Subject: Chain for 11-speed derailleur bicycles

Hello,

We supply bicycle builders and repair shops, and we need a bicycle chain for drivetrains with eleven rear sprockets. We plan on 1,000,000 chains a year, each a closed loop of 114 pitches. The chain repeats, so a layout of 34 pitches, including the place where the loop is joined, is enough for us.

It must run on sprockets to ISO 9633, size 1/2 x 11/128 in: 12.7 mm pitch, at least 2.18 mm between the inner side faces, and at most 7.75 mm across the part that seats on the tooth. The next sprocket leaves room for 5.6 mm over the chain's full width. The smallest rear sprocket has 11 teeth and the guide pulleys have 12. The derailleur pushes the chain sideways under load, so it has to give a little that way and pick up the next sprocket readily.

A strong rider pulls 2,500 N, which must not stretch the chain for good. It must not break below 8,000 N. The bare chain may weigh 285 g at most, and within that our riders choose the lighter one. It is used outdoors, in rain and grit, and gets oil now and then.

Riders should be able to close the loop on the bicycle without a rivet tool, and open it again with pliers at most.

We are chain makers, with presses and cold-forming machines. At these numbers nothing can be cut from solid bar, and our assembly line can only stack and press along one axis.

Regards,
Purchasing, drivetrain parts

The designer's answer:

## What the sprockets and the rider ask

The 11-tooth sprocket bends each joint by 360/11 = 33°, thousands of times an hour, in grit. The joint therefore needs a real bearing, and only one member may turn on the pin.

At 2,500 N each side of the chain carries 1,250 N; at the breaking load, 4,000 N. For hardened carbon steel plates at about 50 HRC I count on 1,550 MPa.

A loop of 114 pitches has 57 inner links, 56 riveted outer links and one link that opens. That means over 110 million each of the main pieces a year, so every shape has to come out of a die.

## Spending 5.6 mm of width

| Across the chain | mm |
|---|---|
| Roller | 2.20 |
| Play at the roller's ends | 0.10 |
| Two inner plates | 1.50 |
| Side play, inner to outer plates | 0.20 |
| Two outer plates | 1.50 |
| Pin ends standing proud | 0.10 |
| **Total** | **5.60** |

Plates of 0.8 mm would add 0.2 mm and use up most of the play that lets the chain shift. Plates of 0.7 mm would overload the opening link, as shown below. I take 0.75 mm for all plates.

## Main choices

| Question | Option | At the brief's limits | Result |
|---|---|---|---|
| What carries the roller? | Separate bush, 5 mm outside, pressed into the inner plates | Steel beside the holes of two plates: 4.9 mm²; 8,000/4.9 = 1,630 MPa | Too weak, and 114 million more pieces |
| | Barrels drawn from the plates, 3.7 mm bore | 6.8 mm² in the plates alone; 1,180 MPa | Chosen |
| Which pin? | Solid | 0.10 g more each, 11 g a chain | Stronger, but heavier |
| | Hollow, 1.7 mm bore | 7.9 mm² in each shear plane | Chosen |
| How are outer plates kept on? | Raised rivet heads | 0.05 mm of room each side | No room |
| | Pin ends spread into funnels in the plates | Nearly flush | Chosen |
| How does the loop open? | Spring clip outside the plate | The same 0.05 mm | No room |
| | Two like halves with keyholes | Heads sink into the plates | Chosen |

## The joint

Each inner plate has two barrels, 5.0 mm outside and 1.0 mm high. They face the barrels of the opposite plate without meeting, so oil reaches the pin through the gap. The pin is 3.6 mm across and has 0.1 mm of play in the barrels. At 2,500 N the pressure is 2,500/(2 × 3.6 × 1.45) = 240 MPa.

The inner plates aren't fixed to each other. With the play at the pin, this lets a joint lean about a degree, which the derailleur needs. It also makes the roller the spacer: at 2.20 ±0.02 mm long, it never lets the plates closer than 2.18 mm.

The play would lengthen a taut chain. The outer plates' holes therefore stand 12.6 mm apart, and the rollers come out at 12.7 mm under pull.

## Outer plates and hollow pins

The outer plate's hole is 3.55 mm, 0.05 mm tight on the pin. Its outer third opens as a funnel to 3.84 mm. Punches spread the pin into it, to keep a side push from stripping the plate off. The force it holds isn't shown yet: it must be measured against the derailleur's push before release, and the funnel widened if it falls short. The weakest section is beside the hole: 6.8 mm² in two plates, or 8,000/6.8 = 1,180 MPa.

The waist is drawn in to 5.4 mm. Straight-sided plates with solid pins would add about 40 g a chain and break the mass limit.

Pin shear at 8,000 N is 8,000/(2 × 7.9) = 506 MPa. Shear isn't the limit; the tube's ends caving in is. That is why the wall is 0.95 mm thick and the core has to be hard.

A wide outside bevel on the outer plates slides past the next sprocket. Shallow scallops inside their waist pick up a tooth. Bevels inside the inner plates lead the teeth in.

## The link that opens

Each half is a plate with one pressed-in pin and a keyhole for the other half's pin. The pin's 3.0 mm neck snaps through a 2.96 mm throat into a seat. Pedalling pulls it shut; pliers push the pins 3.2 mm together to open it.

The halves have 0.1 mm of play across the chain. With heads 0.3 mm thick, as proud as the riveted pin ends, the link could grow to 5.7 mm. The heads are therefore 0.25 mm thick and lie flush in their recesses: 5.5 mm from head to head, and 5.5 + 0.1 = 5.6 mm with the play taken up.

The keyhole costs metal. Beside its entry the two plates have 5.5 mm², so 8,000/5.5 gives about 1,460 MPa. With the other plates' waist this would be about 2,200 MPa, so this plate's waist is 7.2 mm high. At 0.7 mm thickness the stress would reach 1,560 MPa.

## Materials and processes

| Piece | Material | Process | What it asks of the shape |
|---|---|---|---|
| Outer plate | C45 | Pierce, blank, coin, harden and temper, size holes, nickel plate | One thickness; bevels 0.3 of it deep |
| Inner plate | C45, spheroidised | Blank, form barrels in three stages, harden and temper, size bores, nickel plate | Barrels under 1.5 thicknesses; radius at the mouth |
| Roller | 16MnCr5 | Cold form from wire, case-harden, grind to length, tumble, phosphate | Straight bore, rounded edges |
| Pin | 16MnCr5 | Cold extrude, carburise, grind, chromise, harden | Bore open at both ends; end faces ground to the core, so they can spread |
| Quick link plate | C45 | As the outer plate; hole and throat sized | Ample webs round the keyhole |
| Quick link pin | 16MnCr5 | Head, roll the neck, carburise, plunge grind, chromise, harden | Solid and round throughout |

Strip, wire and grease are bought in; no finished components are.

## Assembly along one axis

1. Lay the lower outer plates and press in the pins.
2. Add the lower inner plates, barrels up, then the rollers, then the upper inner plates, barrels down.
3. Press on the upper outer plates to a stop that sets the side play.
4. Spread both ends of every pin.
5. Pre-stretch, gauge the length and grease.
6. Press each quick link pin into its plate from outside. Put each half's pin through one end of the chain, from opposite sides, and hook the halves together by hand, with a 3.2 mm slide. A push on the pedal snaps them shut.

## Check against the brief

| Target | Verdict |
|---|---|
| 12.7 mm pitch | Met under pull; the fits let the chain run 0.08 % short to 0.15 % long |
| At least 2.18 mm inside | Met: 2.18 mm at the tightest |
| At most 7.75 mm on the tooth | Met: 7.60 to 7.75 mm |
| 5.6 mm overall | Met at the riveted links, with nothing to spare, if the punches hold 5.6 mm. Not shown at the quick link: it measures 5.6 mm at either end of its play before any tolerance, so its proud pin ends and its play must shrink by the tolerances, which are still to be set. Its thin pin heads are still to be tested against a side push |
| 33° joints, for the 11-tooth sprocket | Met: 140° each way before the next eyes touch |
| Sideways give and pick-up | To be tested, as is the hold of the riveted plates against a side push |
| No lasting stretch at 2,500 N | To be tested; I estimate first yield of a plate at 3,100 N |
| 8,000 N breaking load | To be tested; margins are thin |
| 285 g | Met: about 2.2 g × 114, some 250 g |
| Rain and grit | To be tested |
| Opens without a rivet tool | To be tested for snap force |
| 1,000,000 a year, nothing cut from solid, one assembly axis | Met, except that the quick link is hooked together by a sideways slide, which is done by hand |

Weak spots still open:

- **Hollow pins.** I estimate that their ends cave in at 8,600 N, or 8,100 N if pins and plates come out 2 HRC soft. First samples should be pulled to breaking, and riveted ends sectioned for cracks. If the pins cave in too early, their bore must be narrower.
- **Quick link.** It has about 6 % in hand beside the keyhole. Its neck bears on only 0.5 mm of plate, 1,250/(3.0 × 0.5) = 830 MPa in hard pedalling, and the seat will crush locally before the link breaks. At 8,000 N it is 2,670 MPa; whether the seat then holds must be worked out before release, and the plate under the head made thicker inwards, at the cost of side play, if it doesn't.
- **Floating inner plates.** They can spread to 2.5 mm apart, so the chain sits more loosely on the teeth than one with fixed plates. If that spoils shifting, the press stop must leave less side play.

design.py (build123d, millimetres) builds the pieces and their assembly, and ends with product, the parts list, where each made piece names the folder of its shop programs. Its other words: bodies: what moves as one, the first standing still; joins: how the copies of a body hold; joints: a tree, each at 0 in the pose drawn; holds_by: the pair that keeps a setting, or hand, or load; lifts_off: kept on by its weight, or free to be pulled out; stops: copies that meet at the end of a range; order: each copy with the way it comes from, and how far; show: about six seconds of the product at work; set: formed after fitting; limp: a chain's hinge; part_of: the larger machine; yearly: how many are made in a year; spec: the ratings, loads, sizes and flows of such a product; tolerances: datums, sizes and fits that matter, by piece.

FILE: design.py
from math import radians, sqrt, tan

from build123d import *


# Faces that meet the sprocket, to ISO 9633
PITCH = 12.7
INNER_WIDTH = 2.18  # at least
ROLLER_D = 7.65

# All plates: two eyes, joined by tangent arcs
PLATE_T = 0.75  # precision strip, +-0.015
EYE_D = 8.4
WAIST_R = 10
BEVEL_DEPTH = 0.3 * PLATE_T
EYES = [(-PITCH / 2, 0), (PITCH / 2, 0)]

# Outer plate
OUTER_BEVEL = 0.9  # slides past the next sprocket
SCALLOP_W = 1  # inside the waist, picks up a tooth in a shift
SCALLOP_R = 4
HOLE_D = 3.55
FUNNEL_DEPTH = PLATE_T / 3  # takes the spread end of the pin
FUNNEL_ANGLE = 60  # included angle
FUNNEL_D = HOLE_D + 2 * FUNNEL_DEPTH * tan(radians(FUNNEL_ANGLE / 2))

# Inner plate
INNER_BEVEL = 0.4  # leads the teeth in
BARREL_D = 5
BARREL_BORE = 3.7
BARREL_H = 1  # facing barrels never meet, so oil reaches the pin
BARREL_MOUTH_R = 0.3
BARREL_ROOT_R = 0.2

# Roller: also the spacer that keeps the inner plates the inner width apart
ROLLER_L_TOL = 0.02
ROLLER_L = INNER_WIDTH + ROLLER_L_TOL
ROLLER_BORE = 5.2
ROLLER_EDGE_R = 0.3  # clears the barrel's root

# Pin, as riveted
PIN_D = HOLE_D + 0.05  # tight in the outer plates, free in the barrels
PIN_BORE = 1.7  # leaves a wall that the outer plates can't crush
PIN_L = 5.6  # at most; the riveting punches set it
PIN_MOUTH_D = 2.3
PIN_MOUTH_DEPTH = 0.5

# A link's pins stand closer by their play, so that the rollers of the taut chain are one pitch apart
PIN_SPAN = PITCH - (BARREL_BORE - PIN_D)
PIN_HOLES = [(-PIN_SPAN / 2, 0), (PIN_SPAN / 2, 0)]

# Fits hold as coated; at the limits of these bands the chain is 0.08 % short or 0.15 % long
PITCH_HOLE = {"size": "H7", "position": 0.01, "ra": 0.8}
PIN_JOURNAL = {"at": [PIN_D / 2, 0, 0], "size": "h5", "ra": 0.4}

# From the chain's middle plane to the plates' backs
ROLLER_PLAY = 0.05  # each side
SIDE_PLAY = 0.1  # each side, set by the stop of the assembly press
INNER_Z = ROLLER_L / 2 + ROLLER_PLAY + PLATE_T
OUTER_Z = INNER_Z + SIDE_PLAY

# Quick link: two like halves, each a plate with a pressed-in pin and a keyhole for the other's pin
QUICK_WAIST_R = 30  # leaves metal beside the keyhole
QUICK_BEVEL = 0.4
SHANK_STEP = 0.1  # the pin is thicker in its own plate, so that its running face passes that hole
QUICK_HOLE_D = HOLE_D + SHANK_STEP
HEAD_T = 0.25
NECK_D = 3
NECK_L = 0.6
RECESS_DEPTH = HEAD_T  # sinks the head flush, which leaves room for the halves' play across the chain
ENTRY_D = PIN_D + 0.1
RECESS_W = ENTRY_D + 0.1
SEAT_D = NECK_D + 0.1
THROAT_W = NECK_D - 0.04  # the neck snaps through: a push on the pedal shuts the link, pliers open it
LOCK_TRAVEL = 3.2
SEAT = ((PIN_SPAN + NECK_D - SEAT_D) / 2, 0)
ENTRY = (PIN_SPAN / 2 - LOCK_TRAVEL, 0)
HEAD_Z = -OUTER_Z - PLATE_T
NECK_Z = HEAD_Z + HEAD_T

# Outlines of the pins: an end that fills its plate's funnel, and the whole of the quick link's pin
PIN_END = [(PIN_D / 2, OUTER_Z + PLATE_T - FUNNEL_DEPTH), (FUNNEL_D / 2, OUTER_Z + PLATE_T), (FUNNEL_D / 2, PIN_L / 2)]
QUICK_PIN_SKIN = [(PIN_D / 2, HEAD_Z), (PIN_D / 2, NECK_Z), (NECK_D / 2, NECK_Z),
                  (NECK_D / 2, NECK_Z + NECK_L), (PIN_D / 2, NECK_Z + NECK_L), (PIN_D / 2, INNER_Z),
                  *[(r + SHANK_STEP / 2, z) for r, z in [(PIN_D / 2, OUTER_Z), *PIN_END]]]

# The chain is sold at 114 pitches, greased; this is a bare length of it
# Direction of each link; inner and outer links alternate, and both ends are inner links
HEADINGS = [178,
            175, 170, 167, 164, 157, 147, 136, 124, 112, 106, 101, 97, 91, 83, 79, 76,
            73, 74, 74, 71, 66, 65, 69, 77, 84, 88, 90, 95, 101, 112, 123, 129]

# Ratings
FOLD = 140  # each way from straight, just before the next eyes meet
PULLEY_TEETH = 12
PEDAL_PULL = 2500  # N in use; the chain must not break under 8000 N
GRAMS_A_PITCH = 2.2

PLATE_STEEL = "steel C45"
CASE_STEEL = "case-hardening steel 16MnCr5"
BRIGHT_NICKEL = "#dfe0e4 nickel"


def waist_y(waist_r):
    """From a plate's middle to the centre of its waist's arc."""
    return sqrt((waist_r + EYE_D / 2) ** 2 - (PITCH / 2) ** 2)


def bevelled_plate(waist_r, bevel):
    with BuildPart() as plate:
        with BuildSketch():
            Rectangle(PITCH, waist_y(waist_r) * EYE_D / (waist_r + EYE_D / 2))
            with GridLocations(0, 2 * waist_y(waist_r), 1, 2):
                Circle(waist_r, mode=Mode.SUBTRACT)
            with Locations(EYES):
                Circle(EYE_D / 2)
        extrude(amount=PLATE_T)
        front = plate.faces().sort_by(Axis.Z)[-1]
        chamfer(front.edges(), bevel, BEVEL_DEPTH, reference=front)
    return plate.part


def make_outer_plate(hole_d=HOLE_D):
    with BuildPart() as plate:
        add(bevelled_plate(WAIST_R, OUTER_BEVEL))
        with GridLocations(0, 2 * (waist_y(WAIST_R) - WAIST_R - SCALLOP_W + SCALLOP_R), 1, 2):
            Cone(SCALLOP_R, SCALLOP_R - 2 * SCALLOP_W, 2 * BEVEL_DEPTH,
                 align=(Align.CENTER, Align.CENTER, Align.MIN), mode=Mode.SUBTRACT)
        with Locations((0, 0, PLATE_T)), Locations(PIN_HOLES):
            CounterSinkHole(hole_d / 2, FUNNEL_D / 2, counter_sink_angle=FUNNEL_ANGLE)
    return plate.part


def make_inner_plate():
    with BuildPart() as plate:
        add(bevelled_plate(WAIST_R, INNER_BEVEL))
        with BuildSketch(Plane.XY.offset(PLATE_T)), Locations(EYES):
            Circle(BARREL_D / 2)
        extrude(amount=BARREL_H)
        front = plate.faces().filter_by(Plane.XY).sort_by(Axis.Z)[1]
        fillet(front.inner_wires().edges(), BARREL_ROOT_R)
        with Locations(EYES):
            Hole(BARREL_BORE / 2)
        back = plate.faces().sort_by(Axis.Z)[0]
        fillet(back.inner_wires().edges(), BARREL_MOUTH_R)
    return plate.part


def make_roller():
    with BuildPart() as roller:
        Cylinder(ROLLER_D / 2, ROLLER_L)
        Hole(ROLLER_BORE / 2)
        fillet(roller.edges().filter_by(GeomType.CIRCLE), ROLLER_EDGE_R)
    return roller.part


def make_pin():
    end_z = PIN_L / 2
    with BuildPart() as pin:
        with BuildSketch(Plane.XZ):
            with BuildLine():
                wall = Polyline((PIN_BORE / 2, end_z - PIN_MOUTH_DEPTH), (PIN_BORE / 2, 0), (PIN_D / 2, 0),
                                *PIN_END, (PIN_MOUTH_D / 2, end_z))
                TangentArc(wall @ 0, wall @ 1, tangent=(0, 1))
            make_face()
        revolve()
        mirror(about=Plane.XY)
    return pin.part


def make_quick_link_plate(hole_d=QUICK_HOLE_D, throat_w=THROAT_W):
    with BuildPart() as plate:
        add(bevelled_plate(QUICK_WAIST_R, QUICK_BEVEL))
        with Locations((*PIN_HOLES[0], PLATE_T)):
            CounterSinkHole(hole_d / 2, (FUNNEL_D + SHANK_STEP) / 2, counter_sink_angle=FUNNEL_ANGLE)
        track = Edge.make_line(ENTRY, SEAT)
        with BuildSketch(Plane.XY.offset(PLATE_T)):
            SlotArc(track, RECESS_W)
        extrude(amount=-RECESS_DEPTH, mode=Mode.SUBTRACT)
        with BuildSketch():
            SlotArc(track, throat_w)
            with Locations(ENTRY):
                Circle(ENTRY_D / 2)
            with Locations(SEAT):
                Circle(SEAT_D / 2)
        extrude(amount=PLATE_T, mode=Mode.SUBTRACT)
    return plate.part


def make_quick_link_pin():
    with BuildPart() as pin:
        with BuildSketch(Plane.XZ):
            Polygon((0, HEAD_Z), *QUICK_PIN_SKIN, (0, PIN_L / 2), align=None)
        revolve()
    return pin.part


# Centres of the rollers, and the middle of each link, with the chain slack
centres = [Vector(0, 0, PIN_L / 2)]
for i, heading in enumerate(HEADINGS):
    centres.append(centres[-1] + Vector(PIN_SPAN if i % 2 else PITCH, 0).rotate(Axis.Z, heading))
links = [Location((a + b) / 2, (0, 0, heading)) for a, b, heading in zip(centres, centres[1:], HEADINGS)]
pins = range(1, len(links))
rollers = range(1, len(centres) + 1)
bends = {n: HEADINGS[n] - HEADINGS[n - 1] for n in pins}
folds = {n: [-FOLD - bends[n], FOLD - bends[n]] for n in pins}

# The lower half of the quick link has its pin in the first eye; the upper half's pin takes the chain's other end
inward = (centres[1] - centres[0]) / PITCH
quick_link = links[0] * Pos(X=-(PITCH + PIN_SPAN) / 2)
halves = [quick_link * Rot(Y=180), quick_link]
hooked = ["Quick link pin-1", "Quick link plate-2"]


def copies(piece, numbers):
    return [f"{piece}-{n}" for n in numbers]


def link_copies(i):
    if i % 2:
        return copies("Outer plate", (i, i + 1)) + copies("Pin", (i, i + 1))
    return copies("Inner plate", (i + 1, i + 2))


def through_derailleur(first):
    """Joint angles with the chain wound round both pulleys, from pin `first` on."""
    tooth, seated = 360 / PULLEY_TEETH, PULLEY_TEETH // 2
    path = [-tooth] * seated + [0] + [tooth] * seated + [0] * len(pins)
    joints = {f"joint {n}": path[n - first] - bends[n] if n >= first else 0 for n in pins}
    return joints | {f"roll {n + 1}": path[n - first] if n >= first else 0 for n in pins}


if __name__ == "__main__":
    outer_plate, inner_plate, roller, pin = make_outer_plate(), make_inner_plate(), make_roller(), make_pin()
    quick_link_plate, quick_link_pin = make_quick_link_plate(), make_quick_link_pin()
    assembly = Compound(children=[
        *[link * Rot(X=flip) * Pos(Z=OUTER_Z) * outer_plate for link in links[1::2] for flip in (180, 0)],  # Outer plate
        *[link * Rot(X=flip) * Pos(Z=-INNER_Z) * inner_plate for link in links[::2] for flip in (0, 180)],  # Inner plate
        *[Pos(centre) * roller for centre in centres],  # Roller
        *[Pos(centre) * pin for centre in centres[1:-1]],  # Pin
        *[half * Pos(Z=OUTER_Z) * quick_link_plate for half in halves],  # Quick link plate
        *[half * Pos(PIN_HOLES[0]) * quick_link_pin for half in halves],  # Quick link pin
    ])

product = {
    "name": "Bicycle chain, 11-speed, hollow pins",
    "yearly": 1000000,
    "part_of": "bicycle",
    "pieces": {
        "Outer plate": {"folder": "outer_plate", "material": PLATE_STEEL, "finish": BRIGHT_NICKEL},
        "Inner plate": {"folder": "inner_plate", "material": PLATE_STEEL, "finish": BRIGHT_NICKEL},
        "Roller": {"folder": "roller", "material": CASE_STEEL, "finish": "#686970 steel"},
        # The pins are chromised by diffusion
        "Pin": {"folder": "pin", "material": CASE_STEEL, "finish": "chrome", "set": True},
        "Quick link plate": {"folder": "quick_link_plate", "material": PLATE_STEEL, "finish": BRIGHT_NICKEL},
        "Quick link pin": {"folder": "quick_link_pin", "material": CASE_STEEL, "finish": "chrome"},
    },
    "bodies": {
        # The two plates of an inner link also float sideways, between roller and outer plates
        **{f"link {i}": link_copies(i) for i in range(len(links))},
        **{f"roller {n}": [f"Roller-{n}"] for n in rollers},
        **{f"half {n}": [f"Quick link plate-{n}", f"Quick link pin-{n}"] for n in (1, 2)},
    },
    "joins": [
        *[[f"Pin-{n}", f"Outer plate-{m}", how]
          for i in pins[::2] for n in (i, i + 1) for m in (i, i + 1) for how in ("press", "stake")],
        *[[f"Quick link pin-{n}", f"Quick link plate-{n}", "press"] for n in (1, 2)],
    ],
    "joints": [
        # Each joint also leans about a degree within its play, which lets the chain shift
        *[{"name": f"joint {n}", "type": "hinge", "on": f"link {n - 1}", "moves": f"link {n}", "at": centres[n],
           "axis": [0, 0, 1], "range": folds[n], "limp": True} for n in pins],
        *[{"name": f"roll {n}", "type": "hinge", "on": f"link {(n - 1) // 2 * 2}", "moves": f"roller {n}",
           "at": centres[n - 1], "axis": [0, 0, 1]} for n in rollers],
        {"name": "joint 0", "type": "hinge", "on": "link 0", "moves": "half 1", "at": centres[0],
         "axis": [0, 0, 1], "range": [-FOLD, FOLD]},
        # Once the heads stand over the wide ends of the keyholes, the upper half lifts off
        {"name": "unlock", "type": "slide", "on": "half 1", "moves": "half 2", "at": centres[0],
         "axis": inward, "range": [0, LOCK_TRAVEL], "lifts_off": True, "holds_by": hooked},
    ],
    "stops": [{"joint": "unlock", "at": 0, "between": hooked}],
    # The line stacks link by link in a fixture, rivets, pre-stretches and gauges each chain's length;
    # here layer by layer
    "order": [
        {"put": copies("Outer plate", pins[::2])},
        *[{"put": layer, "from": [0, 0, 1], "travel": 2 * PIN_L} for layer in (
            copies("Pin", pins), copies("Inner plate", rollers[::2]), copies("Roller", rollers),
            copies("Inner plate", rollers[1::2]), copies("Outer plate", pins[1::2]))],
        *[{"group": f"half {n}", "steps": [{"put": [f"Quick link plate-{n}"]},
                                           {"put": [f"Quick link pin-{n}"], "from": [0, 0, side], "travel": PIN_L}]}
          for n, side in ((1, -1), (2, 1))],
        {"put": ["@half 1"], "from": [0, 0, -1], "travel": 2 * PIN_L},
        {"put": ["@half 2"], "path": [inward * LOCK_TRAVEL, [0, 0, 2 * PIN_L]]},
    ],
    "show": [
        {"move": through_derailleur(26), "seconds": 1},
        *[{"move": through_derailleur(first), "seconds": 0.2, "steady": True} for first in range(25, 13, -1)],
        {"move": {f"joint {n}": 0 for n in pins}, "seconds": 1.2},
        *[{"move": {f"joint {pins[-1]}": angle, "unlock": travel}, "seconds": 0.6}
          for angle, travel in zip((*folds[pins[-1]], 0), (LOCK_TRAVEL, LOCK_TRAVEL, 0))],
    ],
    "tolerances": {
        "Outer plate": {"datums": [[0, 0, 0], [-PIN_SPAN / 2, HOLE_D / 2, PLATE_T / 3]], "features": [
            {"at": [*hole, PLATE_T / 3], "d": HOLE_D, **PITCH_HOLE} for hole in PIN_HOLES]},
        "Inner plate": {"datums": [[0, 0, 0], [-PITCH / 2, BARREL_BORE / 2, PLATE_T]], "features": [
            *[{"at": [*eye, PLATE_T], "d": BARREL_BORE, **PITCH_HOLE} for eye in EYES],
            *[{"at": [x, BARREL_D / 2, PLATE_T + BARREL_H / 2], "size": [-0.1, 0.05]} for x, _ in EYES],
            *[{"at": [x, (BARREL_D + BARREL_BORE) / 4, PLATE_T + BARREL_H], "place": INNER_WIDTH / 2 - BARREL_H}
              for x, _ in EYES]]},
        "Roller": {"datums": [[(ROLLER_D + ROLLER_BORE) / 4, 0, -ROLLER_L / 2]], "features": [
            {"at": [ROLLER_BORE / 2, 0, 0], "size": [-0.05, 0.1]},
            {"at": [ROLLER_D / 2, 0, 0], "size": [-0.05, 0.1]},
            {"at": [(ROLLER_D + ROLLER_BORE) / 4, 0, ROLLER_L / 2], "place": ROLLER_L_TOL}]},
        "Pin": {"datums": [PIN_JOURNAL["at"]], "features": [PIN_JOURNAL]},
        "Quick link pin": {"datums": [PIN_JOURNAL["at"]], "features": [
            PIN_JOURNAL,
            {"at": [NECK_D / 2, 0, NECK_Z + NECK_L / 2], "size": "h7"},
            {"at": [(PIN_D + SHANK_STEP) / 2, 0, OUTER_Z + PLATE_T / 3], "size": "h7"}]},
        "Quick link plate": {"datums": [[0, 0, 0], [-PIN_SPAN / 2, QUICK_HOLE_D / 2, PLATE_T / 3]], "features": [
            {"at": [*PIN_HOLES[0], PLATE_T / 3], "d": QUICK_HOLE_D, **PITCH_HOLE},
            *[{"at": [SEAT[0] - LOCK_TRAVEL / 3, side * THROAT_W / 2, PLATE_T / 3], "place": 0.005} for side in (-1, 1)]]},
    },
    "spec": {
        "size": [None, None, PIN_L],
        "grams": GRAMS_A_PITCH * len(rollers),
        "use": "bicycle, outdoor",
        "loads": [{"on": "Roller-3", "newtons": PEDAL_PULL, "way": (centres[2] - centres[1]) / PITCH},
                  {"on": "Quick link pin-2", "newtons": PEDAL_PULL, "way": -inward}],
    },
}
